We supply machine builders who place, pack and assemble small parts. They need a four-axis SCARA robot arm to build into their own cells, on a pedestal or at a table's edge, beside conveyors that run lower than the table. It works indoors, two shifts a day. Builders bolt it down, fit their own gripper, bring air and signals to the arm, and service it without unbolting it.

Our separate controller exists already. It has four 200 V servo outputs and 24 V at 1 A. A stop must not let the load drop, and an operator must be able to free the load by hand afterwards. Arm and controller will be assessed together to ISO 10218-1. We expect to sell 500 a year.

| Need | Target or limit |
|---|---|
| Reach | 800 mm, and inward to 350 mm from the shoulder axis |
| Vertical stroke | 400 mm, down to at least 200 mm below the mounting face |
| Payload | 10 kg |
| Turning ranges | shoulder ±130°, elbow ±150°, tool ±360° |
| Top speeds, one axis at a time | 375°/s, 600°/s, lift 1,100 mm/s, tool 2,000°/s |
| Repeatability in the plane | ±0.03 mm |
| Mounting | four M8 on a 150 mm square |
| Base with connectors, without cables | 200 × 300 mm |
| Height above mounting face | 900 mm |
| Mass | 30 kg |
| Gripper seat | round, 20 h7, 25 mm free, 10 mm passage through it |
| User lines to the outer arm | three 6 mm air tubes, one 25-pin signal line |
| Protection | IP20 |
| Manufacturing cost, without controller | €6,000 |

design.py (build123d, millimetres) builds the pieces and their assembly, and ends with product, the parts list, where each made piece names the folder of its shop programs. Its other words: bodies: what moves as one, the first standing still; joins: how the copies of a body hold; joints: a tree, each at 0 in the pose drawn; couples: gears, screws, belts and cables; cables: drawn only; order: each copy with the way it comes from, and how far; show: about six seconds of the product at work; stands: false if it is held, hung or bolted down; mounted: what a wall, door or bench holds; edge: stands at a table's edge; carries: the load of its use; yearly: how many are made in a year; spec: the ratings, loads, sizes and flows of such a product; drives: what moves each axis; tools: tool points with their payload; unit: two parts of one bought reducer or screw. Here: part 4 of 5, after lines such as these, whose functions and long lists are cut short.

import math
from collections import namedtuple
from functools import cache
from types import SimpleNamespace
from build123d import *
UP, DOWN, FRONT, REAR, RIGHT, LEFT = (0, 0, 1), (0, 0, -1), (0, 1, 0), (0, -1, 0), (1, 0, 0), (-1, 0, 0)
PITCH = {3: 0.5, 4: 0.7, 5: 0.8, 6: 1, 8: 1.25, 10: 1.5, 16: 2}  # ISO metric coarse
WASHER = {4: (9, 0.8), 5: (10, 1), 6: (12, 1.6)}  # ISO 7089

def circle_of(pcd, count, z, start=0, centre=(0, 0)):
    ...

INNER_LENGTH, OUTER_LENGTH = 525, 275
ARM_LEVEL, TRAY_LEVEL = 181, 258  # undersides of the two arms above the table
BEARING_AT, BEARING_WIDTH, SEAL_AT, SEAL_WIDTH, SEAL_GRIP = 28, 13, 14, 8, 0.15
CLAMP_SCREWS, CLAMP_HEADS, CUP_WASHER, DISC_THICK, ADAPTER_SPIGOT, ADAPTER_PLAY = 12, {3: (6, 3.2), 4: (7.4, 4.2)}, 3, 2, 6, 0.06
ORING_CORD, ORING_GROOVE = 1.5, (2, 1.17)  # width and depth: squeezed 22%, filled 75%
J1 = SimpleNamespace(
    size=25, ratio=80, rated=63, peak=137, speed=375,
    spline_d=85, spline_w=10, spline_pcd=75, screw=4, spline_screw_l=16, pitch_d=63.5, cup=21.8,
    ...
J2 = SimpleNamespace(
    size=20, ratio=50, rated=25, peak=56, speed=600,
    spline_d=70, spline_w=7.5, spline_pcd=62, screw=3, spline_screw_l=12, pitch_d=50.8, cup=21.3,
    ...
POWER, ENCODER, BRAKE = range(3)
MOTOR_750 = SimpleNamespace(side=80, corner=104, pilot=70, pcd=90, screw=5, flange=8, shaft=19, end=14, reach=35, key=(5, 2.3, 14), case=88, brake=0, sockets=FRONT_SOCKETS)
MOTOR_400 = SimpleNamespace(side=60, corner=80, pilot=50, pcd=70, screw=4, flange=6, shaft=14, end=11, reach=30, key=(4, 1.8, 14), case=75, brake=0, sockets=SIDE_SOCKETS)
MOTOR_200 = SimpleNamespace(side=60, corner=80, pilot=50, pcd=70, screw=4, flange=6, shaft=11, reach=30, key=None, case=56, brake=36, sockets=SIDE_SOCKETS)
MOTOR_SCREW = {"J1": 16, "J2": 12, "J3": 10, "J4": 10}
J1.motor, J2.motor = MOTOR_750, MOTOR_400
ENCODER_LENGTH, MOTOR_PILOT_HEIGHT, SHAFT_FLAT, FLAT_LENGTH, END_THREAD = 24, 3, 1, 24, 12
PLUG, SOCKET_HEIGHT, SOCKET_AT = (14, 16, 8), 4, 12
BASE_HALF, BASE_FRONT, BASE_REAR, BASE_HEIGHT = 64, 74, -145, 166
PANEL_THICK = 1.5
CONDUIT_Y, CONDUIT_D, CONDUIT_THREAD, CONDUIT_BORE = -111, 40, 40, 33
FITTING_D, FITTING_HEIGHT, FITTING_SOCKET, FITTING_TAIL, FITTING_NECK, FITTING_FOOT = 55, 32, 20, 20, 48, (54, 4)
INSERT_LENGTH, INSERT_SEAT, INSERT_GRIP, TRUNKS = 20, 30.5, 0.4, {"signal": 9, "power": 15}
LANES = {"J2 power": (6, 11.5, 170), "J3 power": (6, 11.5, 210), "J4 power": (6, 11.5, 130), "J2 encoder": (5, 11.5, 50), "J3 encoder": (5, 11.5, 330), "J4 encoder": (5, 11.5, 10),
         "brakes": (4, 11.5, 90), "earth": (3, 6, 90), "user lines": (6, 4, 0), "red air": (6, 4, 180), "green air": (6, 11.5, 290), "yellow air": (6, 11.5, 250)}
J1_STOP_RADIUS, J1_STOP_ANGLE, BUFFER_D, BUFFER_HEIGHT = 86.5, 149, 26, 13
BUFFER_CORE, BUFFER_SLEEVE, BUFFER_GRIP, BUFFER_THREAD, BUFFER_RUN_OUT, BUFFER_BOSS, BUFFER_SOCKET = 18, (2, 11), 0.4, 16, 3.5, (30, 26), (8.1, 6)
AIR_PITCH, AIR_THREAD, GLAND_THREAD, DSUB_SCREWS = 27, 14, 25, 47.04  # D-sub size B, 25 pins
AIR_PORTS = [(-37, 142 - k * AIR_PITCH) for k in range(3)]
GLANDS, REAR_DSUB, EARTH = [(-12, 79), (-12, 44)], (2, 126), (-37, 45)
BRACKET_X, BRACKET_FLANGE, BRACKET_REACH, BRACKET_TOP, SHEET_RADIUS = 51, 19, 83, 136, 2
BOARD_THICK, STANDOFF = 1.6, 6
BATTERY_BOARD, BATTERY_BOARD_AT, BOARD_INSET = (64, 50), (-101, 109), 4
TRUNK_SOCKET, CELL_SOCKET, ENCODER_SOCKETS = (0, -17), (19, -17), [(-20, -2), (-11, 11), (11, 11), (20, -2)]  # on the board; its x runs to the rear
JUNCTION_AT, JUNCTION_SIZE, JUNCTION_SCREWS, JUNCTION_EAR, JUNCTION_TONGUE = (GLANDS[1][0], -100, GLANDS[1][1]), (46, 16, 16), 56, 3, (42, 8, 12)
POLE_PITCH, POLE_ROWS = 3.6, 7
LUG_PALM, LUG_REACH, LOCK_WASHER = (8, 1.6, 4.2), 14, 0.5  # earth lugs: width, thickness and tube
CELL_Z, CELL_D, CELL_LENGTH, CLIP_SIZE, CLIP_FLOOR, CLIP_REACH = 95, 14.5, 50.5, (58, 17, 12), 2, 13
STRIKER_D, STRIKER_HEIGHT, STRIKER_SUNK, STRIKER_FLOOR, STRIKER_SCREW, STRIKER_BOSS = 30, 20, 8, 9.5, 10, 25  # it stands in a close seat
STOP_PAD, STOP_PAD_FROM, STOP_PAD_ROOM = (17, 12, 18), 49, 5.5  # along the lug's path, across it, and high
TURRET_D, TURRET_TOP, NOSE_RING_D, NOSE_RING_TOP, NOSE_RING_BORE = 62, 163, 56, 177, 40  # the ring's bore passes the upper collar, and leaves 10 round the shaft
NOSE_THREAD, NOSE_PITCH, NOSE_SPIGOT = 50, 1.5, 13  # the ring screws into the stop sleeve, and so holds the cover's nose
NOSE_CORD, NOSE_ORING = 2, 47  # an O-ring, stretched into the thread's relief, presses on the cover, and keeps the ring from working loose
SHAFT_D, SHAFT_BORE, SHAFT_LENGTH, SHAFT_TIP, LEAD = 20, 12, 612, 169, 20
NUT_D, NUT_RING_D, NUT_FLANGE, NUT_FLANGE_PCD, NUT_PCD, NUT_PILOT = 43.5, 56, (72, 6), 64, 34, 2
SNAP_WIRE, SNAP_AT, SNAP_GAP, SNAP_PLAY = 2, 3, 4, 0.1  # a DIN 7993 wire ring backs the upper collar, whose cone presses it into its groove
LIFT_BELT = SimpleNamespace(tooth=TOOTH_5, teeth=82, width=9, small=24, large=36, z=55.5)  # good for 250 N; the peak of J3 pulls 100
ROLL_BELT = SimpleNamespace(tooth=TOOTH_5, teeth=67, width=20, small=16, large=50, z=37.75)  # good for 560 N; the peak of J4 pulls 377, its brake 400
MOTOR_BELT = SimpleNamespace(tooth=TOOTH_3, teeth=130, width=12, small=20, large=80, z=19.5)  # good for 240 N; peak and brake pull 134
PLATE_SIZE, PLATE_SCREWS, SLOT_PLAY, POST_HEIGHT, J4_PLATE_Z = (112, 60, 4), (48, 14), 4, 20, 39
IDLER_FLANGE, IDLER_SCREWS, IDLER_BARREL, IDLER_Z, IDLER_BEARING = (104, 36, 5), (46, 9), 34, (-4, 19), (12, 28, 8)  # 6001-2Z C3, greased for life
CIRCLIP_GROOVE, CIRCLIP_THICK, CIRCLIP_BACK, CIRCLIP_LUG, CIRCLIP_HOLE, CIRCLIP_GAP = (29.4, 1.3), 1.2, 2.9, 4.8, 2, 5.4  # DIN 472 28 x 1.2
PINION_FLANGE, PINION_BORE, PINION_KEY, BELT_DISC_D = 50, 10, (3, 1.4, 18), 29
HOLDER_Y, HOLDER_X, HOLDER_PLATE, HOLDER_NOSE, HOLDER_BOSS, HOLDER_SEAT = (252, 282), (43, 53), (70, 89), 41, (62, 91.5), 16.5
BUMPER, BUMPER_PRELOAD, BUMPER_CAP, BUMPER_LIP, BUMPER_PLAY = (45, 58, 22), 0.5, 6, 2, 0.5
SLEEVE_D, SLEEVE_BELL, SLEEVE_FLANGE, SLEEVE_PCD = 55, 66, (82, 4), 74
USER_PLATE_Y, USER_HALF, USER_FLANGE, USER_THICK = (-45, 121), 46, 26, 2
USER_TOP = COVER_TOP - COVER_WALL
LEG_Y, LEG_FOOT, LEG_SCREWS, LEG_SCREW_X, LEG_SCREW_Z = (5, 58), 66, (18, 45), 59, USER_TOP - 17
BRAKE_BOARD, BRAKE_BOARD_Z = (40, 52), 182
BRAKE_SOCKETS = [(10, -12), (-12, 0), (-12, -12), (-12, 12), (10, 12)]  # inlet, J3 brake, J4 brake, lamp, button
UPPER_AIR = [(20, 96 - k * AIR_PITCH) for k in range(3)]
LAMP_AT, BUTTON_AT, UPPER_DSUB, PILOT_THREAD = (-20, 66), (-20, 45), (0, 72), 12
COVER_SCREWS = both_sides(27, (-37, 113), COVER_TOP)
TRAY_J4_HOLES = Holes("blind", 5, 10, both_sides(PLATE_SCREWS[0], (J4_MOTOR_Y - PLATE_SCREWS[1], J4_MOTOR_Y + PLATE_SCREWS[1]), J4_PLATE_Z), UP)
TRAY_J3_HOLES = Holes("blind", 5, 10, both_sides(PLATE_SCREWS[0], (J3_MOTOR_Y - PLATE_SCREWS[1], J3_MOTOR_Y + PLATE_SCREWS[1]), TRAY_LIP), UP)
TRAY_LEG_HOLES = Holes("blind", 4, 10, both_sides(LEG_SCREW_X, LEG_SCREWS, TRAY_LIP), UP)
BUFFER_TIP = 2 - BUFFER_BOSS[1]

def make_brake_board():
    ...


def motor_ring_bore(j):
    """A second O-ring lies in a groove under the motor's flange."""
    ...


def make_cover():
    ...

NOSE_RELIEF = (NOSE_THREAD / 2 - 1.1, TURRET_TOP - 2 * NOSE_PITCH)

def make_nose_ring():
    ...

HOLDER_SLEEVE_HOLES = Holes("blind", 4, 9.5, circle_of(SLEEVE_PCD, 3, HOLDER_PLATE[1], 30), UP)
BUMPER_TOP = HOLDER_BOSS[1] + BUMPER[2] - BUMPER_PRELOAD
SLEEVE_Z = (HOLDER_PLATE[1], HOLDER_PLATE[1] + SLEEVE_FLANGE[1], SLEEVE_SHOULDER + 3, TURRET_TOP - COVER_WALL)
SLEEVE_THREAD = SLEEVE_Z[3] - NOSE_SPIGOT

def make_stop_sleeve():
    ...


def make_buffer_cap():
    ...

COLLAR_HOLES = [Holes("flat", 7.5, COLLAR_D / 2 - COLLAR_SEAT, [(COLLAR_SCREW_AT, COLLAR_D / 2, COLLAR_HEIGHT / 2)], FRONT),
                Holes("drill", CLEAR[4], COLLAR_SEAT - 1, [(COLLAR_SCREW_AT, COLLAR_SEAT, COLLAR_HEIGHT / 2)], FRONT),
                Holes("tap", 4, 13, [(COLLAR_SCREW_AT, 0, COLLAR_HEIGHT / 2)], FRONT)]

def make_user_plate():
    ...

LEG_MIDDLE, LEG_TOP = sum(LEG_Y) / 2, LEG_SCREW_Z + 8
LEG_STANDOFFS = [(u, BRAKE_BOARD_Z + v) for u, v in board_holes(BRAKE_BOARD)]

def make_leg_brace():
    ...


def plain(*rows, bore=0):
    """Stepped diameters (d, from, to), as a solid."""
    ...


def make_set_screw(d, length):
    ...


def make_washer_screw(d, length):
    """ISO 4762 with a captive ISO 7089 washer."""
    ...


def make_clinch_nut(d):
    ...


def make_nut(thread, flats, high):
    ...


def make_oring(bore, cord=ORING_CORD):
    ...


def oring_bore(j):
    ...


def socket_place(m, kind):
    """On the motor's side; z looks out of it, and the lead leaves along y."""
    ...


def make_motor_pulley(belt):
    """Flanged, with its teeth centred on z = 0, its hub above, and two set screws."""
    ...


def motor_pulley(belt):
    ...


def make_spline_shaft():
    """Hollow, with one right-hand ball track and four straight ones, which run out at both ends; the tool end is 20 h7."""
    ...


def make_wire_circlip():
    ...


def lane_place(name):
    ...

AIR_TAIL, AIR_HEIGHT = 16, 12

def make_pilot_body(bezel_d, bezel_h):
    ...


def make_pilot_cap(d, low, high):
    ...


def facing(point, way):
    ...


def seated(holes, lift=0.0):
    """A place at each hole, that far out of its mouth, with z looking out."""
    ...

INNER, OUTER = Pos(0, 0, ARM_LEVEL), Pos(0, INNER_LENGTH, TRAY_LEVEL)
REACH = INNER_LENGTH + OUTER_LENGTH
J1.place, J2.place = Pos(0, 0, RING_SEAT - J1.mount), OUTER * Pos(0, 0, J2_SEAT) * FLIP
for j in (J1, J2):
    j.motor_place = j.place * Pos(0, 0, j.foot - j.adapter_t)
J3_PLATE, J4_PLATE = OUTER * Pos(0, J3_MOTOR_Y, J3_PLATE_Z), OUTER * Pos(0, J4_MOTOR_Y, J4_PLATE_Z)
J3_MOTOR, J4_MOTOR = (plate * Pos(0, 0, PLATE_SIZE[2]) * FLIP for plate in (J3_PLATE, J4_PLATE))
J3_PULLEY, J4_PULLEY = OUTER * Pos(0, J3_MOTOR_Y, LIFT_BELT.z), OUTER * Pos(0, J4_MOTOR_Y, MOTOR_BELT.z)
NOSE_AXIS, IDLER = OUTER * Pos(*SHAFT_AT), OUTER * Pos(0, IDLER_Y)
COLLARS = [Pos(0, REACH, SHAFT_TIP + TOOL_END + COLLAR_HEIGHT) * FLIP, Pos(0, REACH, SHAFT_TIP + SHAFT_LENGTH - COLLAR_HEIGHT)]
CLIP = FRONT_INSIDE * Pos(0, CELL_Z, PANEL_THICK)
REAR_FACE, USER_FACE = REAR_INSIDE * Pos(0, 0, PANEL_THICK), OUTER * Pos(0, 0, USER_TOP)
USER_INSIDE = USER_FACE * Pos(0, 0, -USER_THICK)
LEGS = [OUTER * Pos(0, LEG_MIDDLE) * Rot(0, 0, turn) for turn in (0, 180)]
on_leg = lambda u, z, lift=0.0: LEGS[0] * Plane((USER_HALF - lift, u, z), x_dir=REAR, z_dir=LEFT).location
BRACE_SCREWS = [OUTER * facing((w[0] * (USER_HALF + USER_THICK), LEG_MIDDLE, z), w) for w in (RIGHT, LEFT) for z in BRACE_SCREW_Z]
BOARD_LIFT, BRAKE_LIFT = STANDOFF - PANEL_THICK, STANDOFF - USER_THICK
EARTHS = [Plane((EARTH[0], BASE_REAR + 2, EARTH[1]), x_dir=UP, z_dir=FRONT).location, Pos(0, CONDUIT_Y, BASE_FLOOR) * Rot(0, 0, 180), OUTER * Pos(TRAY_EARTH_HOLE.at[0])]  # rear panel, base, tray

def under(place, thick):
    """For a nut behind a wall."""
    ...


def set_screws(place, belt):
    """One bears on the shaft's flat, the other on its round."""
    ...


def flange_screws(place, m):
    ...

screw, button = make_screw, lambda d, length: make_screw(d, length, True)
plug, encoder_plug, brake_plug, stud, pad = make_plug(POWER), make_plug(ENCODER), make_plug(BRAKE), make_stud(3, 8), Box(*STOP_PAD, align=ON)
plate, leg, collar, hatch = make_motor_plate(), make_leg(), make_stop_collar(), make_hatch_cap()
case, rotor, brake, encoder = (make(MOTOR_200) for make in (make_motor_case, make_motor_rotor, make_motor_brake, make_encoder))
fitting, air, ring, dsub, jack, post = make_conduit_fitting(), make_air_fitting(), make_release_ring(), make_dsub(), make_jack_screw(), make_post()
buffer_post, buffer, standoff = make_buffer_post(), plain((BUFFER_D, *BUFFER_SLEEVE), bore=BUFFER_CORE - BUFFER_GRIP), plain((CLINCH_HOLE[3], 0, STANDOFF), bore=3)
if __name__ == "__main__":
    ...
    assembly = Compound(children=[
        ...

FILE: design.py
        NOSE_AXIS * make_stop_sleeve(),  # Stop sleeve-1
        *[NOSE_AXIS * p * screw(4, 12) for p in seated(HOLDER_SLEEVE_HOLES, SLEEVE_FLANGE[1])],  # Stop sleeve screw
        NOSE_AXIS * plain((BUMPER[1], HOLDER_BOSS[1], HOLDER_BOSS[1] + BUMPER[2]), bore=BUMPER[0]),  # J3 buffer-1
        NOSE_AXIS * Pos(0, 0, BUMPER_TOP) * make_buffer_cap(),  # Buffer cap-1
        *[OUTER * p * post for p in seated(TRAY_J3_HOLES)],  # Motor post
        J3_PLATE * plate,  # J3 motor plate-1
        *[OUTER * p * make_washer_screw(5, 12) for p in seated(TRAY_J3_HOLES, POST_HEIGHT + PLATE_SIZE[2])],  # J3 plate screw
        J3_MOTOR * case,  # J3 motor-1
        J3_MOTOR * rotor,  # J3 rotor-1
        J3_MOTOR * brake,  # J3 brake-1
        J3_MOTOR * encoder,  # J3 encoder-1
        J3_MOTOR * socket_place(MOTOR_200, POWER) * plug,  # J3 motor plug-1
        J3_MOTOR * socket_place(MOTOR_200, ENCODER) * encoder_plug,  # J3 encoder plug-1
        J3_MOTOR * socket_place(MOTOR_200, BRAKE) * brake_plug,  # J3 brake plug-1
        *[p * screw(4, MOTOR_SCREW["J3"]) for p in flange_screws(J3_MOTOR, MOTOR_200)],  # J3 motor screw
        J3_PULLEY * make_motor_pulley(LIFT_BELT),  # J3 motor pulley-1
        *[p * make_set_screw(4, 5) for p in set_screws(J3_PULLEY, LIFT_BELT)],  # J3 set screw
        J4_PLATE * plate,  # J4 motor plate-1
        *[OUTER * p * make_washer_screw(5, 12) for p in seated(TRAY_J4_HOLES, PLATE_SIZE[2])],  # J4 plate screw
        J4_MOTOR * case,  # J4 motor-1
        J4_MOTOR * rotor,  # J4 rotor-1
        J4_MOTOR * brake,  # J4 brake-1
        J4_MOTOR * encoder,  # J4 encoder-1
        J4_MOTOR * socket_place(MOTOR_200, POWER) * plug,  # J4 motor plug-1
        J4_MOTOR * socket_place(MOTOR_200, ENCODER) * encoder_plug,  # J4 encoder plug-1
        J4_MOTOR * socket_place(MOTOR_200, BRAKE) * brake_plug,  # J4 brake plug-1
        *[p * screw(4, MOTOR_SCREW["J4"]) for p in flange_screws(J4_MOTOR, MOTOR_200)],  # J4 motor screw
        J4_PULLEY * make_motor_pulley(MOTOR_BELT),  # J4 motor pulley-1
        *[p * make_set_screw(4, 5) for p in set_screws(J4_PULLEY, MOTOR_BELT)],  # J4 set screw
        Pos(0, REACH, SHAFT_TIP) * make_spline_shaft(),  # Spline shaft-1
        *[p * collar for p in COLLARS],  # Stop collar
        *[p * seated(COLLAR_HOLES[1])[0] * screw(4, 12) for p in COLLARS],  # Collar screw
        Pos(0, REACH, SHAFT_TIP + SHAFT_LENGTH - SNAP_AT) * make_wire_circlip(),  # Wire circlip-1
        *[p * leg for p in LEGS],  # Leg
        *[OUTER * p * screw(4, 10) for p in seated(TRAY_LEG_HOLES, USER_THICK)],  # Leg foot screw
        OUTER * make_leg_brace(),  # Leg brace-1
        *[under(p, USER_THICK + PANEL_THICK) * make_clinch_nut(4) for p in BRACE_SCREWS],  # Brace nut
        *[p * screw(4, 6) for p in BRACE_SCREWS],  # Brace screw
        *[on_leg(*p, -USER_THICK) * standoff for p in LEG_STANDOFFS],  # Brake board standoff
        on_leg(0, BRAKE_BOARD_Z, BRAKE_LIFT) * make_brake_board(),  # Brake board-1
        *[on_leg(*p, BRAKE_LIFT + BOARD_THICK) * screw(3, 6) for p in LEG_STANDOFFS],  # Brake board screw
        OUTER * make_user_plate(),  # User plate-1
        *[OUTER * facing((w[0] * (USER_HALF - USER_THICK), y, LEG_SCREW_Z), -Vector(w)) * make_clinch_nut(4) for w in (RIGHT, LEFT) for y in LEG_SCREWS],  # Leg nut
        *[OUTER * facing((w[0] * (USER_HALF + USER_THICK), y, LEG_SCREW_Z), w) * screw(4, 8) for w in (RIGHT, LEFT) for y in LEG_SCREWS],  # Leg head screw
        USER_FACE * Pos(*LAMP_AT) * make_pilot_body(18, 10),  # Lamp-1
        USER_FACE * Pos(*LAMP_AT) * make_pilot_cap(15, 9.2, 14.5),  # Lamp lens-1
        USER_FACE * Pos(*BUTTON_AT) * make_pilot_body(16, 5),  # Brake button-1
        USER_FACE * Pos(*BUTTON_AT) * make_pilot_cap(12, 4.2, 10),  # Brake button cap-1
        *[under(USER_INSIDE * Pos(*p), 0) * make_nut(PILOT_THREAD, 15, 3) for p in (LAMP_AT, BUTTON_AT)],  # Panel nut
        *[under(USER_INSIDE * Pos(*p[:2]), 0) * make_clinch_nut(4) for p in COVER_SCREWS],  # Cover nut
        OUTER * make_cover(),  # Cover-1
        *[OUTER * Pos(*p) * button(4, 8) for p in COVER_SCREWS],  # Cover screw
        NOSE_AXIS * make_nose_ring(),  # Nose ring-1
        NOSE_AXIS * Pos(0, 0, TURRET_TOP - NOSE_PITCH) * make_oring(NOSE_ORING, NOSE_CORD),  # Nose O-ring-1
    ])


# ================================================================ product
WHITE, BRIGHT, ALUMINIUM, SHEET, LIGHT_SHEET = "#f1f1ef paint", "zinc steel", "aluminium 6061-T6", "steel DC01", "aluminium 5052-H32"
PIECES, COPIES, BODIES = {}, {}, {"base": []}


def made(folder, material, finish):
    return {"folder": folder, "material": material, "finish": finish}


def bought(name, material=None, finish=None, grams=None, threads=None, **more):
    given = {"bought": name, "material": material, "finish": finish, "grams": grams, "threads": threads, **more}
    return {key: value for key, value in given.items() if value is not None}


def thread(male, d, start, end, pitch=None):
    return {"male": male, "d": d, "pitch": pitch or PITCH[d], "from": list(start), "to": list(end)}


def axial(male, d, start, end, pitch=None):
    return [thread(male, d, (0, 0, start), (0, 0, end), pitch)]


def cap_screw(d, length, finish=None):
    return bought(f"ISO4762 M{d}x{length}", finish=finish)


def button_screw(d, length):
    return bought(f"ISO7380 M{d}x{length}", finish=BRIGHT)


def washer_screw(d, length):
    grams = round(make_washer_screw(d, length).volume * 7.85e-3, 1)
    return bought(f"socket cap screw M{d} x {length} with captive washer", "steel", BRIGHT, grams, axial(True, d, 0, WASHER[d][1] - length))


def carried(body, *rows):
    """Rows of name, count and entry; a list of bodies gives one for each copy."""
    for name, count, entry in rows:
        PIECES[name], COPIES[name] = entry, [f"{name}-{k + 1}" for k in range(count)]
        for k, copy in enumerate(COPIES[name]):
            BODIES.setdefault(body if isinstance(body, str) else body[k * len(body) // count], []).append(copy)


def motor_parts(name, m, title, grams, fixed, turning):
    title = f"AC servo motor 200 V {title}, shaft seal, 17-bit absolute encoder"
    carried(fixed, (f"{name} motor", 1, bought(title, "steel", "dark grey paint", round(0.68 * grams))),
            (f"{name} encoder", 1, bought(title, "PBT", "black plastic", round(0.07 * grams))),
            (f"{name} motor plug", 1, bought("keyed motor power plug, 4 poles", "PBT", "black plastic", 5)),
            (f"{name} encoder plug", 1, bought("keyed encoder plug, 6 poles and screen", "PBT", "black plastic", 5)), (f"{name} motor screw", 4, cap_screw(m.screw, MOTOR_SCREW[name])),
            *[(f"{name} brake", 1, bought(title, "steel", "black steel", 420)), (f"{name} brake plug", 1, bought("keyed brake plug, 2 poles", "PBT", "black plastic", 3))] * bool(m.brake))
    carried(turning, (f"{name} rotor", 1, bought(title, "steel", "steel", round(0.25 * grams), axial(False, m.screw, m.reach, m.reach - END_THREAD) if m.key else None)))


def gear_parts(name, j, grams, bearing_grams, fixed, output):
    folder, gear = name.lower(), f"strain wave reducer, size {j.size}, ratio {j.ratio}, {j.rated} N m, cup type, wave generator with Oldham coupling, bore {j.motor.end}"
    bearing = f"crossed roller bearing {j.bearing[0]} x {j.bearing[1]} x {BEARING_WIDTH}, split outer ring, greased and sealed"
    carried(fixed, (f"{name} housing", 1, made(f"{folder}_housing", ALUMINIUM, "aluminium")), (f"{name} adapter", 1, made(f"{folder}_adapter", ALUMINIUM, "aluminium")),
            (f"{name} clamp ring", 1, made(f"{folder}_clamp_ring", "steel C45", "blackened steel")), (f"{name} housing dowel", 1, bought(f"ISO2338 {j.dowel}x12")),
            (f"{name} circular spline", 1, bought(gear, "cast iron", "grey steel", round(0.5 * grams))),
            (f"{name} bearing outer ring", 1, bought(bearing, "bearing steel", "ground steel", round(0.58 * bearing_grams))),
            (f"{name} lip seal", 1, bought(f"shaft seal {j.seal[0]} x {j.seal[1]} x {SEAL_WIDTH}, NBR", "rubber NBR", "black rubber", 20)),
            (f"{name} O-ring", 1, bought(f"ORING {oring_bore(j):g}x{ORING_CORD}", "rubber NBR")), (f"{name} motor O-ring", 1, bought(f"ORING {motor_ring_bore(j)}x{ORING_CORD}", "rubber NBR")),
            (f"{name} spline screw", 12, cap_screw(j.screw, j.spline_screw_l)), (f"{name} adapter screw", 4, cap_screw(j.screw, j.adapter_screw_l)), (f"{name} clamp screw", CLAMP_SCREWS, cap_screw(j.screw, j.clamp_screw_l)))
    carried(output, (f"{name} output flange", 1, made(f"{folder}_output_flange", "steel C45", "blackened steel")), (f"{name} washer ring", 1, made(f"{folder}_washer_ring", "steel C45", "blackened steel")),
            (f"{name} centring plug", 1, made(f"{folder}_centring_plug", "steel C45", "blackened steel")),
            (f"{name} flexspline", 1, bought(gear, "alloy steel", "bright steel", round(0.2 * grams))),
            (f"{name} bearing inner ring", 1, bought(bearing, "bearing steel", "ground steel", round(0.42 * bearing_grams))),
            (f"{name} cup screw", 8, cap_screw(j.cup_screw, j.cup_screw_l)), (f"{name} dowel", 1, bought(f"ISO2338 {j.dowel}x12")), (f"{name} arm screw", 8, washer_screw(j.arm_screw, j.arm_screw_l)))
    carried(f"{name} rotor", (f"{name} wave generator", 1, bought(gear, "bearing steel", "bright steel", round(0.19 * grams))),
            (f"{name} Oldham ring", 1, bought(gear, "alloy steel", "dark steel", round(0.03 * grams))), (f"{name} hub", 1, bought(gear, "alloy steel", "bright steel", round(0.08 * grams))),
            (f"{name} key", 1, bought("parallel key DIN 6885 A {0} x {0} x {2}".format(*j.motor.key), "steel C45", "steel", 2)),
            (f"{name} end disc", 1, made(f"{folder}_end_disc", SHEET, "blackened steel")), (f"{name} end screw", 1, cap_screw(j.motor.screw, 12)))


def belt_part(belt):
    t = belt.tooth
    return bought(f"timing belt {t.pitch}GT, round-tooth {t.pitch} mm, {belt.width} wide, endless, {t.pitch * belt.teeth} long, {belt.teeth} teeth", "rubber", "black rubber", round(0.27 * t.pitch * belt.width), flexible=True)


def belt_drive_parts(name, belt):
    motor_parts(name, MOTOR_200, "200 W 0.64 N m, 60 mm flange, 24 V brake 1.27 N m", 820, "outer arm", f"{name} rotor")
    carried("outer arm", (f"{name} motor plate", 1, made("motor_plate", SHEET, "zinc steel")), (f"{name} plate screw", 4, washer_screw(5, 12)))
    p, r = motor_pulley(belt), MOTOR_200.shaft / 2
    threads = [thread(False, 4, (-p.hub_d / 2, 0, p.screw_z), (-r, 0, p.screw_z)), thread(False, 4, (0, p.hub_d / 2, p.screw_z), (0, r, p.screw_z))]
    pulley = bought(f"timing pulley {belt.tooth.pitch}GT, {belt.small} teeth, {belt.width} mm belt, bore {MOTOR_200.shaft}, finished to order", "aluminium 6061", "aluminium", 2 * p.flange_d - 30, threads)
    carried(f"{name} rotor", (f"{name} motor pulley", 1, pulley), (f"{name} set screw", 2, bought("ISO4026 M4x5")))


BOTH_ENDS = ["base", "outer arm"]
PUSH_IN = "push-in bulkhead fitting for 6 mm tube, M14 x 1"
CONNECTOR = "keyed plug and socket connector, 24 poles, 250 V 15 A"
BALL_SCREW = "ball screw spline 20 mm, lead 20, with rotary screw nut and spline nut"
LAMP, BUTTON = "pilot lamp 12 mm, green LED 24 V", "push button 12 mm, normally open, 24 V 1 A"
NUT_THREADS = [thread(False, 4, p, (p[0], p[1], -8)) for p in circle_of(NUT_PCD, 6, 0)]
carried("base", ("Base", 1, made("base", "aluminium A356", WHITE)), ("Front panel", 1, made("front_panel", LIGHT_SHEET, WHITE)), ("Rear panel", 1, made("rear_panel", SHEET, "#b4b4b2 paint")),
        ("Harness bracket", 1, made("harness_bracket", SHEET, "zinc steel")), ("Battery board", 1, made("battery_board", "FR4", "green plastic")),
        ("Buffer post", 2, {**made("buffer_post", "alloy steel 42CrMo4", "blackened steel"), "threads": axial(True, BUFFER_THREAD, BUFFER_TIP, -BUFFER_RUN_OUT)}),
        ("J1 buffer", 2, bought(f"urethane sleeve {BUFFER_CORE} x {BUFFER_D} x {BUFFER_SLEEVE[1] - BUFFER_SLEEVE[0]}, 95 Shore A", "TPU", "black rubber", 3)),
        ("Front panel screw", 4, cap_screw(4, 8, BRIGHT)), ("Rear panel screw", 4, button_screw(4, 8)), ("J1 housing screw", 6, cap_screw(6, 20)),
        *[(f"{trunk.title()} gland", 1, bought("cable gland M25 x 1.5, cable 9 to 17 mm, nylon", "PA6", "black plastic", 20, axial(True, GLAND_THREAD, 0, -10, 1.5))) for trunk in TRUNKS],
        ("Gland nut", 2, bought("locknut M25 x 1.5", "PA6", "black plastic", 3, axial(False, GLAND_THREAD, 0, 6, 1.5))),
        ("Earth nut", 1, bought("CLINCH M4")), ("Earth screw", 1, button_screw(4, 10)), ("Earth lug nut", 1, bought("ISO4032 M4")),
        ("Bracket nut", 2, bought("CLINCH M4")), ("Bracket screw", 2, button_screw(4, 6)),
        ("Battery board standoff", 4, bought("STANDOFF M3x6")), ("Battery board screw", 4, cap_screw(3, 6)), ("Web nut", 2, bought("CLINCH M3")),
        ("Backup cell", 1, bought("lithium thionyl chloride primary cell ER14505, size AA, 3.6 V", "steel", "purple plastic", 19)),
        ("Cell clip", 1, bought("battery holder 1 x AA, with spring contacts, leads and plug", "PP", "black plastic", 6)),
        ("Cell clip stud", 2, bought("STUD M3x8", finish=WHITE)), ("Cell clip nut", 2, bought("ISO4032 M3")),
        ("Power connector", 1, bought(f"{CONNECTOR}: socket with ears", "PA6", "white plastic", 16)),
        ("Harness plug", 1, bought(f"{CONNECTOR}: plug", "PA6", "white plastic", 14)), ("Power connector screw", 2, cap_screw(3, 6)))
carried(["base", *BOTH_ENDS], ("Earth lug", 3, bought("bare ring terminal 2.5 mm2, M4", "copper, tinned", "tin", 1.2)),
        ("Earth washer", 3, bought("serrated lock washer DIN 6798 A 4.3", "steel", BRIGHT, 0.2)))
carried(BOTH_ENDS, ("Earth lug screw", 2, cap_screw(4, 8, BRIGHT)), ("Air fitting", 6, bought(PUSH_IN, "brass", "brass", 24, axial(True, AIR_THREAD, 0, -AIR_TAIL, 1))),
        ("Air fitting nut", 6, bought("bulkhead nut M14 x 1", "brass", "nickel", 3, axial(False, AIR_THREAD, 0, 4, 1))),
        *[(f"{colour} release ring", 2, bought(PUSH_IN, "acetal", f"{tint} plastic", 1)) for colour, tint in (("Red", "#d8302a"), ("Green", "#2f9e3f"), ("Yellow", "#d9ad2b"))],
        ("User socket", 2, bought("D-sub socket, 25 pins", "steel", "zinc steel", 12, [thread(False, 3, (0, s * DSUB_SCREWS / 2, 0), (0, s * DSUB_SCREWS / 2, -5)) for s in (-1, 1)])),
        ("Jack screw", 4, bought("D-sub jack screw M3", "brass", "nickel", 1, axial(True, 3, 0, -6))),
        ("Conduit fitting", 2, bought("swivel fitting for corrugated conduit 40, M40 x 1.5", "PA6", "#2a2a2c plastic", 55, axial(True, CONDUIT_THREAD, 0, -FITTING_TAIL, 1.5))),
        ("Strain relief insert", 2, bought(f"slit multi-hole insert for an M40 fitting, {len(LANES)} holes to order, NBR", "rubber NBR", "black rubber", 14)),
        ("Conduit nut", 2, bought("locknut M40 x 1.5", "PA6", "black plastic", 6, axial(False, CONDUIT_THREAD, 0, 6, 1.5))))
carried("inner arm", ("Inner arm", 1, made("inner_arm", "aluminium A356", WHITE)), ("Shoulder cap", 1, made("shoulder_cap", ALUMINIUM, WHITE)), ("Cap screw", 4, cap_screw(4, 16, BRIGHT)),
        ("Hatch cap", 2, made("hatch_cap", LIGHT_SHEET, WHITE)), ("Hatch screw", 8, button_screw(3, 8)),
        ("Striker", 1, made("striker", "steel C45", "zinc steel")), ("Striker screw", 1, cap_screw(STRIKER_SCREW, 25)),
        ("Stop block", 1, made("stop_block", "steel C45", "blackened steel")), ("Stop block screw", 2, cap_screw(6, 20)),
        ("J2 buffer", 2, bought("urethane pad {} x {} x {}, 95 Shore A".format(*STOP_PAD), "TPU", "black rubber", 4.4)),
        ("Blanking screw", 2, button_screw(8, 10)))
carried("outer arm", ("Tray", 1, made("tray", "aluminium A356", WHITE)), ("Cover", 1, made("cover", "ABS V0", "#f1f1ef plastic")), ("Cover screw", 4, button_screw(4, 8)),
        ("J2 housing screw", 8, cap_screw(5, 20)),
        ("Spline nut ring", 1, bought(BALL_SCREW, "bearing steel", "ground steel", 220)), ("Spline ring screw", 6, cap_screw(4, 12)),
        ("Screw nut ring", 1, bought(BALL_SCREW, "bearing steel", "ground steel", 220)), ("Screw ring screw", 6, button_screw(4, 16)),
        ("Stop sleeve", 1, {**made("stop_sleeve", ALUMINIUM, "aluminium"), "threads": axial(False, NOSE_THREAD, SLEEVE_Z[3], SLEEVE_THREAD, NOSE_PITCH)}), ("Stop sleeve screw", 3, cap_screw(4, 12)),
        ("J3 buffer", 1, bought("urethane sleeve {} x {} x {}, 90 Shore A".format(*BUMPER), "TPU", "black rubber", 27)), ("Buffer cap", 1, made("buffer_cap", "aluminium 7075-T6", "aluminium")),
        ("Nose O-ring", 1, bought(f"ORING {NOSE_ORING}x{NOSE_CORD}", "rubber NBR")),
        ("Nose ring", 1, {**made("nose_ring", ALUMINIUM, WHITE), "threads": axial(True, NOSE_THREAD, TURRET_TOP - NOSE_SPIGOT, NOSE_RELIEF[1], NOSE_PITCH)}),
        ("Nut holder", 1, made("nut_holder", ALUMINIUM, "aluminium")), ("Holder screw", 4, washer_screw(5, 50)),
        ("Idler housing", 1, made("idler_housing", ALUMINIUM, "aluminium")), ("Idler screw", 4, washer_screw(4, 12)),
        ("Idler circlip", 2, bought("bore circlip DIN 472 {} x {}, groove {} x {}".format(IDLER_BEARING[1], CIRCLIP_THICK, *CIRCLIP_GROOVE), "spring steel", "blackened steel", 1.8)),
        ("Idler bearing outer ring", 2, bought("BEARING 6001")), ("J4 motor belt", 1, belt_part(MOTOR_BELT)), ("J4 nut belt", 1, belt_part(ROLL_BELT)), ("J3 belt", 1, belt_part(LIFT_BELT)),
        ("Motor post", 4, bought("hexagon standoff M5 x 20, male and female", "steel", "zinc steel", 8, axial(True, 5, 0, -8) + axial(False, 5, POST_HEIGHT, POST_HEIGHT - 10))),
        ("Leg", 2, made("leg", SHEET, "zinc steel")), ("Leg foot screw", 4, cap_screw(4, 10)), ("Leg head screw", 4, cap_screw(4, 8)), ("Leg nut", 4, bought("CLINCH M4")),
        ("Leg brace", 1, made("leg_brace", SHEET, "zinc steel")), ("Brace nut", 4, bought("CLINCH M4")), ("Brace screw", 4, cap_screw(4, 6)),
        ("Brake board", 1, made("brake_board", "FR4", "green plastic")), ("Brake board standoff", 4, bought("STANDOFF M3x6")), ("Brake board screw", 4, cap_screw(3, 6)),
        ("User plate", 1, made("user_plate", SHEET, "#b4b4b2 paint")), ("Cover nut", 4, bought("CLINCH M4")),
        ("Lamp", 1, bought(LAMP, "PA6", "black plastic", 6, axial(True, PILOT_THREAD, 0, -14, 0.75))), ("Lamp lens", 1, bought(LAMP, "PC", "#2f9e3f plastic", 1)),
        ("Brake button", 1, bought(BUTTON, "PA6", "black plastic", 6, axial(True, PILOT_THREAD, 0, -14, 0.75))), ("Brake button cap", 1, bought(BUTTON, "PC", "#e3c020 plastic", 1)),
        ("Panel nut", 2, bought("panel nut M12 x 0.75", "brass", "nickel", 2, axial(False, PILOT_THREAD, 0, 3, 0.75))))
carried("spline nut", ("Spline nut", 1, bought(BALL_SCREW, "bearing steel", "dark steel", 430, NUT_THREADS)),
        ("Spline pulley", 1, made("spline_pulley", ALUMINIUM, "aluminium")), ("Spline pulley screw", 6, cap_screw(4, 12)), ("Nut buffer", 1, made("nut_buffer", "TPU", "#85837f plastic")))
carried("screw nut", ("Screw nut", 1, bought(BALL_SCREW, "bearing steel", "dark steel", 380, NUT_THREADS)),
        ("Screw pulley", 1, made("screw_pulley", ALUMINIUM, "aluminium")), ("Screw pulley screw", 6, cap_screw(4, 10)))
carried("idler", ("Pinion shaft", 1, made("pinion_shaft", "steel C45", "blackened steel")), ("Idler pulley", 1, made("idler_pulley", ALUMINIUM, "aluminium")),
        ("Idler pulley screw", 4, cap_screw(3, 6)), ("Idler bearing inner ring", 2, bought("BEARING 6001")), ("Pinion clip", 1, bought("DIN6799 8")),
        ("Bearing spacer", 1, bought("spacer sleeve 12.2 x 16 x 7", "steel", "steel", 4.6)),
        ("Pinion", 1, bought(f"timing pulley 5GT, {ROLL_BELT.small} teeth, {ROLL_BELT.width} mm belt, no flanges, bore {PINION_BORE}, keyway", "steel C45", "blackened steel", 52)),
        ("Pinion key", 1, bought("parallel key DIN 6885 A {0} x {0} x {2}".format(*PINION_KEY), "steel C45", "steel", 1)),
        ("Belt disc", 1, made("belt_disc", SHEET, "blackened steel")), ("Belt disc screw", 1, cap_screw(4, 10)))
carried("shaft", ("Spline shaft", 1, bought(BALL_SCREW, "hardened steel", "steel", 900)), ("Stop collar", 2, made("stop_collar", "steel C45", "blackened steel")), ("Collar screw", 2, cap_screw(4, 12)),
        ("Wire circlip", 1, bought(f"round wire snap ring DIN 7993 A{SHAFT_D}, on a shaft {SHAFT_D}, wire {SNAP_WIRE}", "spring steel", "blackened steel", 1.44)))
motor_parts("J1", MOTOR_750, "750 W 2.39 N m, 80 mm flange", 2300, "base", "J1 rotor")
motor_parts("J2", MOTOR_400, "400 W 1.27 N m, 60 mm flange", 1200, "outer arm", "J2 rotor")
gear_parts("J1", J1, 420, 300, "base", "inner arm")
gear_parts("J2", J2, 270, 270, "outer arm", "inner arm")
belt_drive_parts("J3", LIFT_BELT)
belt_drive_parts("J4", MOTOR_BELT)


def put(names, way=None, travel=40):
    """A step of the assembly; a piece's name stands for all its copies."""
    copies = [copy for name in names.split(", ") for copy in COPIES.get(name, [name])]
    return {"put": copies, **({"from": list(way), "travel": travel} if way else {})}


def group(name, *steps):
    return {"group": name, "steps": list(steps)}


def some(name, *numbers):
    return ", ".join(f"{name}-{n}" for n in numbers)


def motor_step(name, m):
    return put(f"{name} motor, {name} rotor, {name} encoder" + f", {name} brake" * bool(m.brake))


def plug_steps(name, ways=(LEFT, RIGHT), travel=15):
    return [put(f"{name} {plug} plug", way, travel) for plug, way in zip(("motor", "encoder", "brake"), ways)]


def gear_steps(n, j, out, side):
    """out: from the motor toward the output; side: where the key looks."""
    back = [-v for v in out]
    return [group(f"{n} output", put(f"{n} output flange"), put(f"{n} centring plug, {n} dowel", out),
                  put(f"{n} flexspline", back), put(f"{n} washer ring", back), put(f"{n} cup screw", back, 55)),
            group(f"{n} motor", motor_step(n, j.motor), put(f"{n} key", side), put(f"{n} hub, {n} Oldham ring, {n} wave generator", out), put(f"{n} end disc", out), put(f"{n} end screw", out)),
            group(f"{n} adapter", put(f"{n} adapter"), put(f"{n} O-ring", out, 15), put(f"{n} motor O-ring", back, 15)),
            group(f"{n} unit", put(f"{n} housing"), put(f"{n} housing dowel", back), put(f"{n} lip seal", out), put(f"@{n} output", out, 60), put(f"{n} bearing outer ring, {n} bearing inner ring", out),
                  put(f"{n} clamp ring", out), put(f"{n} clamp screw", out), put(f"{n} circular spline", back), put(f"{n} spline screw", back),
                  put(f"@{n} adapter", back), put(f"{n} adapter screw", back), put(f"@{n} motor", back, 60), put(f"{n} motor screw", back, 140))]


def belt_motor_steps(n):
    return group(f"{n} motor", motor_step(n, MOTOR_200), *plug_steps(n, (LEFT, RIGHT, RIGHT)), put(f"{n} motor plate", DOWN), put(f"{n} motor screw", UP, 140),
                 put(f"{n} motor pulley", DOWN), put(f"{n} set screw-1", LEFT, 70), put(f"{n} set screw-2", FRONT, 50))


def laid(name):
    return {**put(name), "in_place": "wound"}  # an endless belt is laid in slack, and its pulleys are lowered into the loop


def earth_steps(number, fastener, way=None):
    return [put(name, way, 60) for name in (f"Earth lug-{number}", f"Earth washer-{number}", fastener)]


def air_steps(first, out):
    rings = [put(f"Air fitting-{first + k}, {colour} release ring-{first // 3 + 1}", out) for k, colour in enumerate(("Red", "Green", "Yellow"))]
    return [*rings, put(some("Air fitting nut", first, first + 1, first + 2), [-v for v in out])]


# Screws in the gear units and on all that turns are class 12.9, set with thread locker. Tightened crosswise, in N m:
#   cup screws 15 and 9, arm screws 12 and 7, clamp screws 2.5 and 1.2, end screws 4 and 2.5, buffer posts 120.
# The idler's bearings are pressed in with a flat tool on both rings, the second until it meets the spacer; the lower inner ring is supported while the shaft is pressed through.
# The screw nut never leaves its shaft. The spline nut's balls lie in a retainer; the shaft is lowered into it in the open, before motor and cover are on.
# The screws of both nut rings are tightened for good before their pulleys go on. The four holder screws, which a driver reaches from above, stay finger tight
#   while the shaft is run through its stroke by hand; they are tightened with the shaft at its lowest, and only then is the J3 belt tensioned.
# The nose ring's thread is greased and takes no locker; a face pin spanner sets it to 5 N m.
# Zero: J1 by the setting pin under the shoulder cap, J2 by the pin through the tray; J3 and J4 by a gauge on the tray's nose pad that meets the shaft's end and one of its straight tracks.
# The cover's window is closed all round, so the cover is threaded on the conduit before the harness is pulled through.
# For service the nose ring comes off and the cover slides up the conduit and the shaft; the nut holder then runs up the shaft, and a new belt passes over it.
ORDER = [
    *gear_steps("J1", J1, UP, RIGHT), *gear_steps("J2", J2, DOWN, LEFT), belt_motor_steps("J3"), belt_motor_steps("J4"),
    group("idler shaft", put("Pinion shaft"), put("Idler pulley", DOWN, 50), put("Idler pulley screw", DOWN), put("Pinion key", RIGHT), put("Pinion", UP), put("Belt disc", UP), put("Belt disc screw", UP)),
    group("idler", put("Idler housing"), put("Idler circlip-1", DOWN), put("Idler circlip-2", UP), put("Idler bearing outer ring-1, Idler bearing inner ring-1", DOWN), put("Bearing spacer", UP),
          put("Idler bearing outer ring-2, Idler bearing inner ring-2", UP), put("@idler shaft", UP), put("Pinion clip", LEFT, 60)),
    group("nose ring", put("Nose ring"), put("Nose O-ring", DOWN, 20)),
    *[group(f"buffer {k}", put(f"Buffer post-{k}"), put(f"J1 buffer-{k}", UP, 20)) for k in (1, 2)],
    group("lift nut", put("Spline shaft, Screw nut ring, Screw nut"), put("Nut holder", UP, 480), put("Screw ring screw", DOWN), put("Screw pulley", DOWN, 160), put("Screw pulley screw", DOWN),
          put("J3 buffer", UP, 450), put("Buffer cap", UP, 450), put("Stop sleeve", UP, 450), put("Stop sleeve screw", UP, 80), put("Stop collar-2", UP), put("Wire circlip", UP, 15), put("Collar screw-2", FRONT)),
    group("leg brace", put("Leg brace"), put(some("Brace nut", 1, 2), LEFT, 10), put(some("Brace nut", 3, 4), RIGHT, 10)),
    group("wired leg", put("Leg-1"), put("Brake board standoff", RIGHT), put("Brake board", LEFT), put("Brake board screw", LEFT)),
    group("leg frame", put("@leg brace"), put("@wired leg", RIGHT), put("Leg-2", LEFT), put(some("Brace screw", 1, 2), RIGHT), put(some("Brace screw", 3, 4), LEFT)),
    group("user plate", put("User plate"), put("Cover nut", DOWN), put(some("Leg nut", 1, 2), LEFT, 10), put(some("Leg nut", 3, 4), RIGHT, 10), *air_steps(4, UP),
          put("User socket-2", DOWN), put(some("Jack screw", 3, 4), UP), put("Lamp, Lamp lens", UP), put("Brake button, Brake button cap", UP), put("Panel nut", DOWN),
          put("Conduit fitting-2", UP), put("Conduit nut-2", DOWN), put("Strain relief insert-2", UP, 50)),
    group("outer arm", put("Tray"), *earth_steps(3, "Earth lug screw-2", UP), put("@J2 unit", DOWN, 150), put("J2 housing screw", UP, 150), *plug_steps("J2"),
          put("Spline nut ring, Spline nut", UP, 100), put("Nut buffer", DOWN), put("Spline ring screw", UP, 60), put("Spline pulley", UP), put("Spline pulley screw", UP),
          put("@idler", UP, 70), put("Idler screw", UP, 50),
          laid("J4 motor belt"), laid("J4 nut belt"), put("@J4 motor", UP, 60), put("J4 plate screw", UP),
          put("Motor post", UP), laid("J3 belt"), put("@lift nut", UP, 170), put("Holder screw", UP, 70), put("Stop collar-1", DOWN, 50), put("Collar screw-1", FRONT),
          put("@J3 motor", UP), put("J3 plate screw", UP),
          put("@leg frame", UP, 120), put("Leg foot screw", UP),
          put("@user plate", UP), put(some("Leg head screw", 1, 2), RIGHT), put(some("Leg head screw", 3, 4), LEFT)),
    group("elbow stop", put("Stop block"), put("J2 buffer", FRONT, 20)),
    group("inner arm", put("Inner arm"), put("Striker", DOWN), put("Striker screw", DOWN), put("@elbow stop", UP), put("Stop block screw", UP), put("Blanking screw", UP)),
    group("front panel", put("Front panel"), put("Cell clip stud", FRONT), put("Cell clip", REAR), put("Cell clip nut", REAR), put("Backup cell", REAR)),
    group("harness bracket", put("Harness bracket"), put("Bracket nut", FRONT, 100), put("Battery board standoff", RIGHT), put("Web nut", UP), put("Battery board", LEFT), put("Battery board screw", LEFT),
          put("Power connector", DOWN), put("Power connector screw", DOWN), put("Harness plug", FRONT)),
    group("rear panel", put("Rear panel"), put("Earth nut", FRONT), put("Earth screw", REAR), *earth_steps(1, "Earth lug nut", FRONT),
          *air_steps(1, REAR), put("Signal gland, Power gland", REAR), put("Gland nut", FRONT),
          put("User socket-1", FRONT), put(some("Jack screw", 1, 2), REAR), put("@harness bracket", FRONT), put("Bracket screw", REAR)),
    put("Base"), *[{**step, "path": [[0, 0, 40], [0, -70, 0]]} for step in earth_steps(2, "Earth lug screw-1")], put("@J1 unit", UP, 170), put("J1 housing screw", UP, 60),
    *plug_steps("J1", (FRONT, FRONT), 50), put("@buffer 1", UP), put("@buffer 2", UP), put("Conduit fitting-1", UP),
    {**put("Conduit nut-1"), "path": [[0, 0, -20], [0, -90, 0]]}, put("Strain relief insert-1", UP, 50),
    put("@inner arm", UP), put("J1 arm screw", UP, 70), put("Shoulder cap", UP), put("Cap screw", UP),
    put("@outer arm", UP, 50), put("J2 arm screw", DOWN, 70), put("Hatch cap", DOWN), put("Hatch screw", DOWN),
    put("Cover", UP, 490), put("Cover screw", UP), put("@nose ring", UP, 390),
    put("@rear panel", REAR, 110), put("Rear panel screw", REAR), put("@front panel", FRONT), put("Front panel screw", FRONT)]


def pairs(first, second, how):
    firsts, seconds = put(first)["put"], put(second)["put"]
    return [[a, seconds[k % len(seconds)], how] for k, a in enumerate(firsts)]


JOINS = [
    *pairs("Earth nut", "Rear panel", "press"), *pairs("Bracket nut, Battery board standoff, Web nut", "Harness bracket", "press"),
    *pairs("Cell clip stud", "Front panel", "press"), *pairs("Backup cell", "Cell clip", "snap"), *pairs("Brace nut", "Leg brace", "press"),
    *pairs("J2 buffer", "Stop block", "glue"), *pairs("J1 buffer", "Buffer post", "press"), *pairs("Nut buffer", "Spline nut", "press"), *pairs("Wire circlip", "Spline shaft", "snap"),
    *pairs("Brake board standoff", "Leg-1", "press"), *pairs("Leg nut, Cover nut", "User plate", "press"), *pairs("Harness plug", "Power connector", "press"),
    *pairs("Strain relief insert", "Conduit fitting", "press"), *pairs("Nose O-ring", "Nose ring", "press"),
    *pairs("Idler bearing inner ring", "Pinion shaft", "press"), *pairs("Idler circlip", "Idler housing", "snap"),
    *pairs("Idler bearing outer ring", "Idler housing", "press"), *pairs("Stop collar", "Spline shaft", "clamp"), *pairs("Pinion clip", "Pinion shaft", "snap"),
    *[join for n in ("J1", "J2") for join in pairs(f"{n} lip seal, {n} housing dowel", f"{n} housing", "press") + pairs(f"{n} dowel, {n} centring plug", f"{n} output flange", "press")],
    *pairs("J3 brake plug, J4 brake plug", "J3 brake, J4 brake", "press"),
    *[join for n in ("J1", "J2", "J3", "J4") for join in pairs(f"{n} motor plug, {n} encoder plug", f"{n} motor, {n} encoder", "press")]]  # the plugs also latch


# ---------------------------------------------------------------- wiring
def along(body, place, point, way):
    """A point of a cable and its direction, both given in a place's own axes."""
    start, ahead = (place * Pos(*point)).position, (place * Pos(Vector(point) + Vector(way))).position
    return [body, [round(v, 1) for v in start], [round(v, 2) for v in (ahead - start).normalized()]]


def in_base(point, way):
    return along("base", Pos(), point, way)


def in_arm(point, way):
    return along("outer arm", OUTER, point, way)


def into_plug(body, place, m, kind):
    return along(body, place * socket_place(m, kind), (0, PLUG[1] / 2 - 1, SOCKET_HEIGHT + PLUG[2] / 2), REAR)


# The conduit's arch: body, y, height, and its slope in degrees. It is corrugated and held at its ends only; drawn smooth and led by the links
ARCH = [("base", -86, 362, 77), ("inner arm", -26, 558, 62), ("inner arm", 138, 712, 26), ("inner arm", 330, 753, -3), ("outer arm", 478, 680, -53)]
CONDUIT_ENDS = (BASE_HEIGHT + FITTING_HEIGHT, TRAY_LEVEL + USER_TOP + FITTING_HEIGHT)

def through_conduit(u=0.0, v=0.0, reach=FITTING_HEIGHT + FITTING_TAIL):
    """u across the conduit and v toward the inside of its arch; reach: how far into the fittings."""
    rise = [in_base((u, CONDUIT_Y + v, CONDUIT_ENDS[0] - depth), UP) for depth in (reach, 0)]
    arch = [[body, [u, round(y + v * math.sin(t), 1), round(z - v * math.cos(t), 1)], [0, round(math.cos(t), 2), round(math.sin(t), 2)]] for body, y, z, slope in ARCH for t in [math.radians(slope)]]
    return rise + arch + [along("outer arm", Pos(), (u, INNER_LENGTH - v, CONDUIT_ENDS[1] - depth), DOWN) for depth in (0, reach)]


def cable(d, colour, *through):
    return {"d": d, "finish": f"{colour} plastic", "through": list(through)}


def harness(name, colour, in_the_base, in_the_arm):
    return cable(LANES[name][0], colour, *in_the_base, *through_conduit(*lane_place(name)), *in_the_arm)


BOARD_X, BRAKE_X = BRACKET_X - STANDOFF - BOARD_THICK, USER_HALF - BRAKE_LIFT - BOARD_THICK
from_junction = lambda pole, row: along("base", Pos(*JUNCTION_AT), (pole * POLE_PITCH, 1.5 * JUNCTION_SIZE[1], row * POLE_ROWS / 2), FRONT)
behind_junction = lambda pole, row: along("base", Pos(*JUNCTION_AT), (pole * POLE_PITCH, -JUNCTION_SIZE[1] / 2, row * POLE_ROWS / 2), REAR)
from_board = lambda at: in_base((BOARD_X - 1, BATTERY_BOARD_AT[0] - at[0], BATTERY_BOARD_AT[1] + at[1]), LEFT)
from_brake_board = lambda k: in_arm((BRAKE_X - 1, LEG_MIDDLE - BRAKE_SOCKETS[k][0], BRAKE_BOARD_Z + BRAKE_SOCKETS[k][1]), LEFT)
from_air = lambda k: in_base((AIR_PORTS[k][0], BASE_REAR + AIR_TAIL - 4, AIR_PORTS[k][1]), FRONT)
from_gland = lambda k: in_base((GLANDS[k][0], BASE_REAR - 20, GLANDS[k][1]), FRONT)
to_air = lambda k: in_arm((*UPPER_AIR[k], USER_TOP - AIR_TAIL + 3), UP)
to_lug = lambda k: along("outer arm" if k == 2 else "base", EARTHS[k], (LUG_REACH, 0, LUG_PALM[2] / 2), LEFT)
from_clip = along("base", CLIP, (CLIP_SIZE[0] / 2 - 1, 0, CLIP_SIZE[2]), UP)
ending = lambda point: [point[0], point[1], [-v for v in point[2]]]

# Rails, all from the controller, where they are fused, through the two glands. On a stop, its two-channel circuit has the drives brake the axes,
# opens the relay contacts of both brake outputs, and then cuts the drives; the 24 V for lamp and button stays on, so the shaft can be freed by hand.
#   200 V three-phase, one servo drive an axis: J1 4.1 A (12 A peak), J2 2.4 A (7 A), J3 and J4 1.5 A (4.5 A).
#     Power trunk, 25 x 0.75 mm2 > power connector, from the rear > harness plug, 22 poles used > one cable of 4 x 0.75 mm2 to each motor's power plug.
#   24 V, 1 A: power trunk > connector and plug > brake cable > brake board > the brake plugs of J3 and J4 (0.36 A each), lamp (20 mA); the button feeds both brakes.
#   5 V, 0.4 A, and four data pairs: signal trunk > battery board > one screened cable to each encoder's plug.
#     Every screen has a pin of its own on the board, apart from the 0 V: pins > plated screw holes > standoffs > harness bracket > bare seat on the earthed rear panel.
#   3.6 V, 0.2 mA: backup cell on the front panel > 100 ohm and a blocking diode on the battery board > the four encoder cables.
#   Earth: power trunk > the rear panel's lug, which no plug parts; and through the connector to a lug each on base and tray, and a core in each motor cable.
#   User lines and three air tubes run from panel to panel.
# In the base every lead lies in a loop, so that either panel can be drawn out with all plugs in place
CABLES = [
    cable(CONDUIT_D, "#2f2f31", *through_conduit(reach=FITTING_SOCKET - 2)),
    cable(TRUNKS["power"], "orange", from_gland(1), ending(behind_junction(0, 0))),
    cable(TRUNKS["signal"], "green", from_gland(0), in_base((GLANDS[0][0], BASE_REAR + 5, GLANDS[0][1]), FRONT), in_base((4, -110, 82), (1, 0.7, 0.2)), ending(from_board(TRUNK_SOCKET))),
    cable(6, "orange", from_junction(4, -1), in_base((-20, -44, 65), (-0.5, 0, 1)), in_base((-29, -101, 106), (0.6, -1, -0.4)), in_base((43, 40, 35), (-0.9, 1, 0.8)),
          into_plug("base", J1.motor_place, MOTOR_750, POWER)),
    cable(5, "green", from_board(ENCODER_SOCKETS[0]), in_base((-1, -124, 96), (-1, -0.3, -0.8)), in_base((-41, 54, 64), (0.2, 0, -1)),
          into_plug("base", J1.motor_place, MOTOR_750, ENCODER)),
    harness("J2 power", "orange", [from_junction(-4, 1), in_base((-52, -21, 62), (-0.2, 0.7, 1)), in_base((-54, -17, 82), (0, -0.2, 1))],
            [in_arm((-17, -1, 209), (-0.2, 0, -1)), into_plug("outer arm", J2.motor_place, MOTOR_400, POWER)]),
    harness("J3 power", "orange", [from_junction(0, 1), in_base((-44, -43, 71), (-1, -0.2, 1)), in_base((-49, -70, 104), (0.6, -1, 0.8))],
            [in_arm((-20, 22, 205), (-0.5, 1, -0.5)), in_arm((-45, 86, 198), (-0.5, 1, -0.1)), in_arm((-58, 159, 184), (0.1, 0.5, -1)), into_plug("outer arm", J3_MOTOR, MOTOR_200, POWER)]),
    harness("J4 power", "orange", [from_junction(4, 1), in_base((45, -40, 58), (1, 0.3, 0.9)), in_base((52, -34, 80), (-0.2, 0.2, 1))],
            [in_arm((-29, 39, 164), (-0.5, 0.9, -1)), in_arm((-37, 73, 111), (-0.1, 0.5, -1)), into_plug("outer arm", J4_MOTOR, MOTOR_200, POWER)]),
    harness("J2 encoder", "green", [from_board(ENCODER_SOCKETS[1]), in_base((1, -69, 133), (-0.7, 1, -0.4)), in_base((-3, -51, 95), (0.5, -0.3, -1)), in_base((32, -95, 96), (0.1, -1, 1))],
            [in_arm((31, -2, 153), (0.2, 0.1, -1)), into_plug("outer arm", J2.motor_place, MOTOR_400, ENCODER)]),
    harness("J3 encoder", "green", [from_board(ENCODER_SOCKETS[2]), in_base((-3, -83, 135), (-1, 0.3, 0.1)), in_base((-54, -94, 109), (0.1, -0.8, -1)), in_base((8, -132, 105), (0.9, 0.2, 1))],
            [in_arm((27, 61, 208), (0.2, 1, 0.2)), in_arm((31, 90, 210), (0.1, 1, 0.1)), into_plug("outer arm", J3_MOTOR, MOTOR_200, ENCODER)]),
    harness("J4 encoder", "green", [from_board(ENCODER_SOCKETS[3]), in_base((13, -72, 63), (0.3, -0.1, -1)), in_base((33, -128, 50), (-0.1, -1, 0.7))],
            [in_arm((30, 32, 194), (-0.1, 1, -0.9)), into_plug("outer arm", J4_MOTOR, MOTOR_200, ENCODER)]),
    harness("brakes", "grey", [from_junction(0, -1), in_base((-48, -40, 51), (-0.2, 0.6, 1)), in_base((-10, -69, 117), (0.7, -0.8, 1))], [ending(from_brake_board(0))]),
    cable(3, "grey", from_brake_board(2), in_arm((-2, 91, 175), (-0.1, 0.6, 1)), in_arm((8, 91, 198), (1, -0.5, 0.4)), into_plug("outer arm", J4_MOTOR, MOTOR_200, BRAKE)),
    cable(3, "grey", from_brake_board(1), in_arm((29, 90, 163), (0.4, 1, 0.3)), into_plug("outer arm", J3_MOTOR, MOTOR_200, BRAKE)),
    cable(3, "grey", from_brake_board(3), in_arm((*LAMP_AT, USER_TOP - 24), UP)),
    cable(3, "grey", from_brake_board(4), in_arm((*BUTTON_AT, USER_TOP - 24), UP)),
    cable(2, "red", from_clip, in_base((54, 41, 98), (0, -1, 0.5)), in_base((42, -123, 33), (0.1, -1, 0.2)), ending(from_board(CELL_SOCKET))),
    cable(LANES["earth"][0], "yellow", behind_junction(-5.5, 1), in_base((-6, -129, 32), (1, 0, 0.3)), in_base((10, -121, 63), (-0.7, 0, 1)), to_lug(0)),
    cable(LANES["earth"][0], "yellow", from_junction(-5.5, -1), in_base((-52, -67, 82), (0, -1, 0.6)), in_base((-45, -107, 41), (0.6, -0.6, -1)), to_lug(1)),
    harness("earth", "yellow", [from_junction(-3.5, -1), in_base((-13, -59, 30), (1, 0.2, -0.6)), in_base((31, -67, 105), (-1, -0.2, 1))],
            [in_arm((-2, -8, 211), (0.2, -0.4, -1)), in_arm((20, -50, 72), (0.2, -0.3, -1)), to_lug(2)]),
    harness("user lines", "grey", [in_base((REAR_DSUB[0], BASE_REAR + 11, REAR_DSUB[1] - 16), FRONT), in_base((-18, -69, 58), (0.9, 1, -0.6)), in_base((23, -52, 65), (1, -0.2, 1))],
            [in_arm((2, 39, 187), (-0.2, 1, 0)), in_arm((*UPPER_DSUB, USER_TOP - USER_THICK - 11), UP)]),
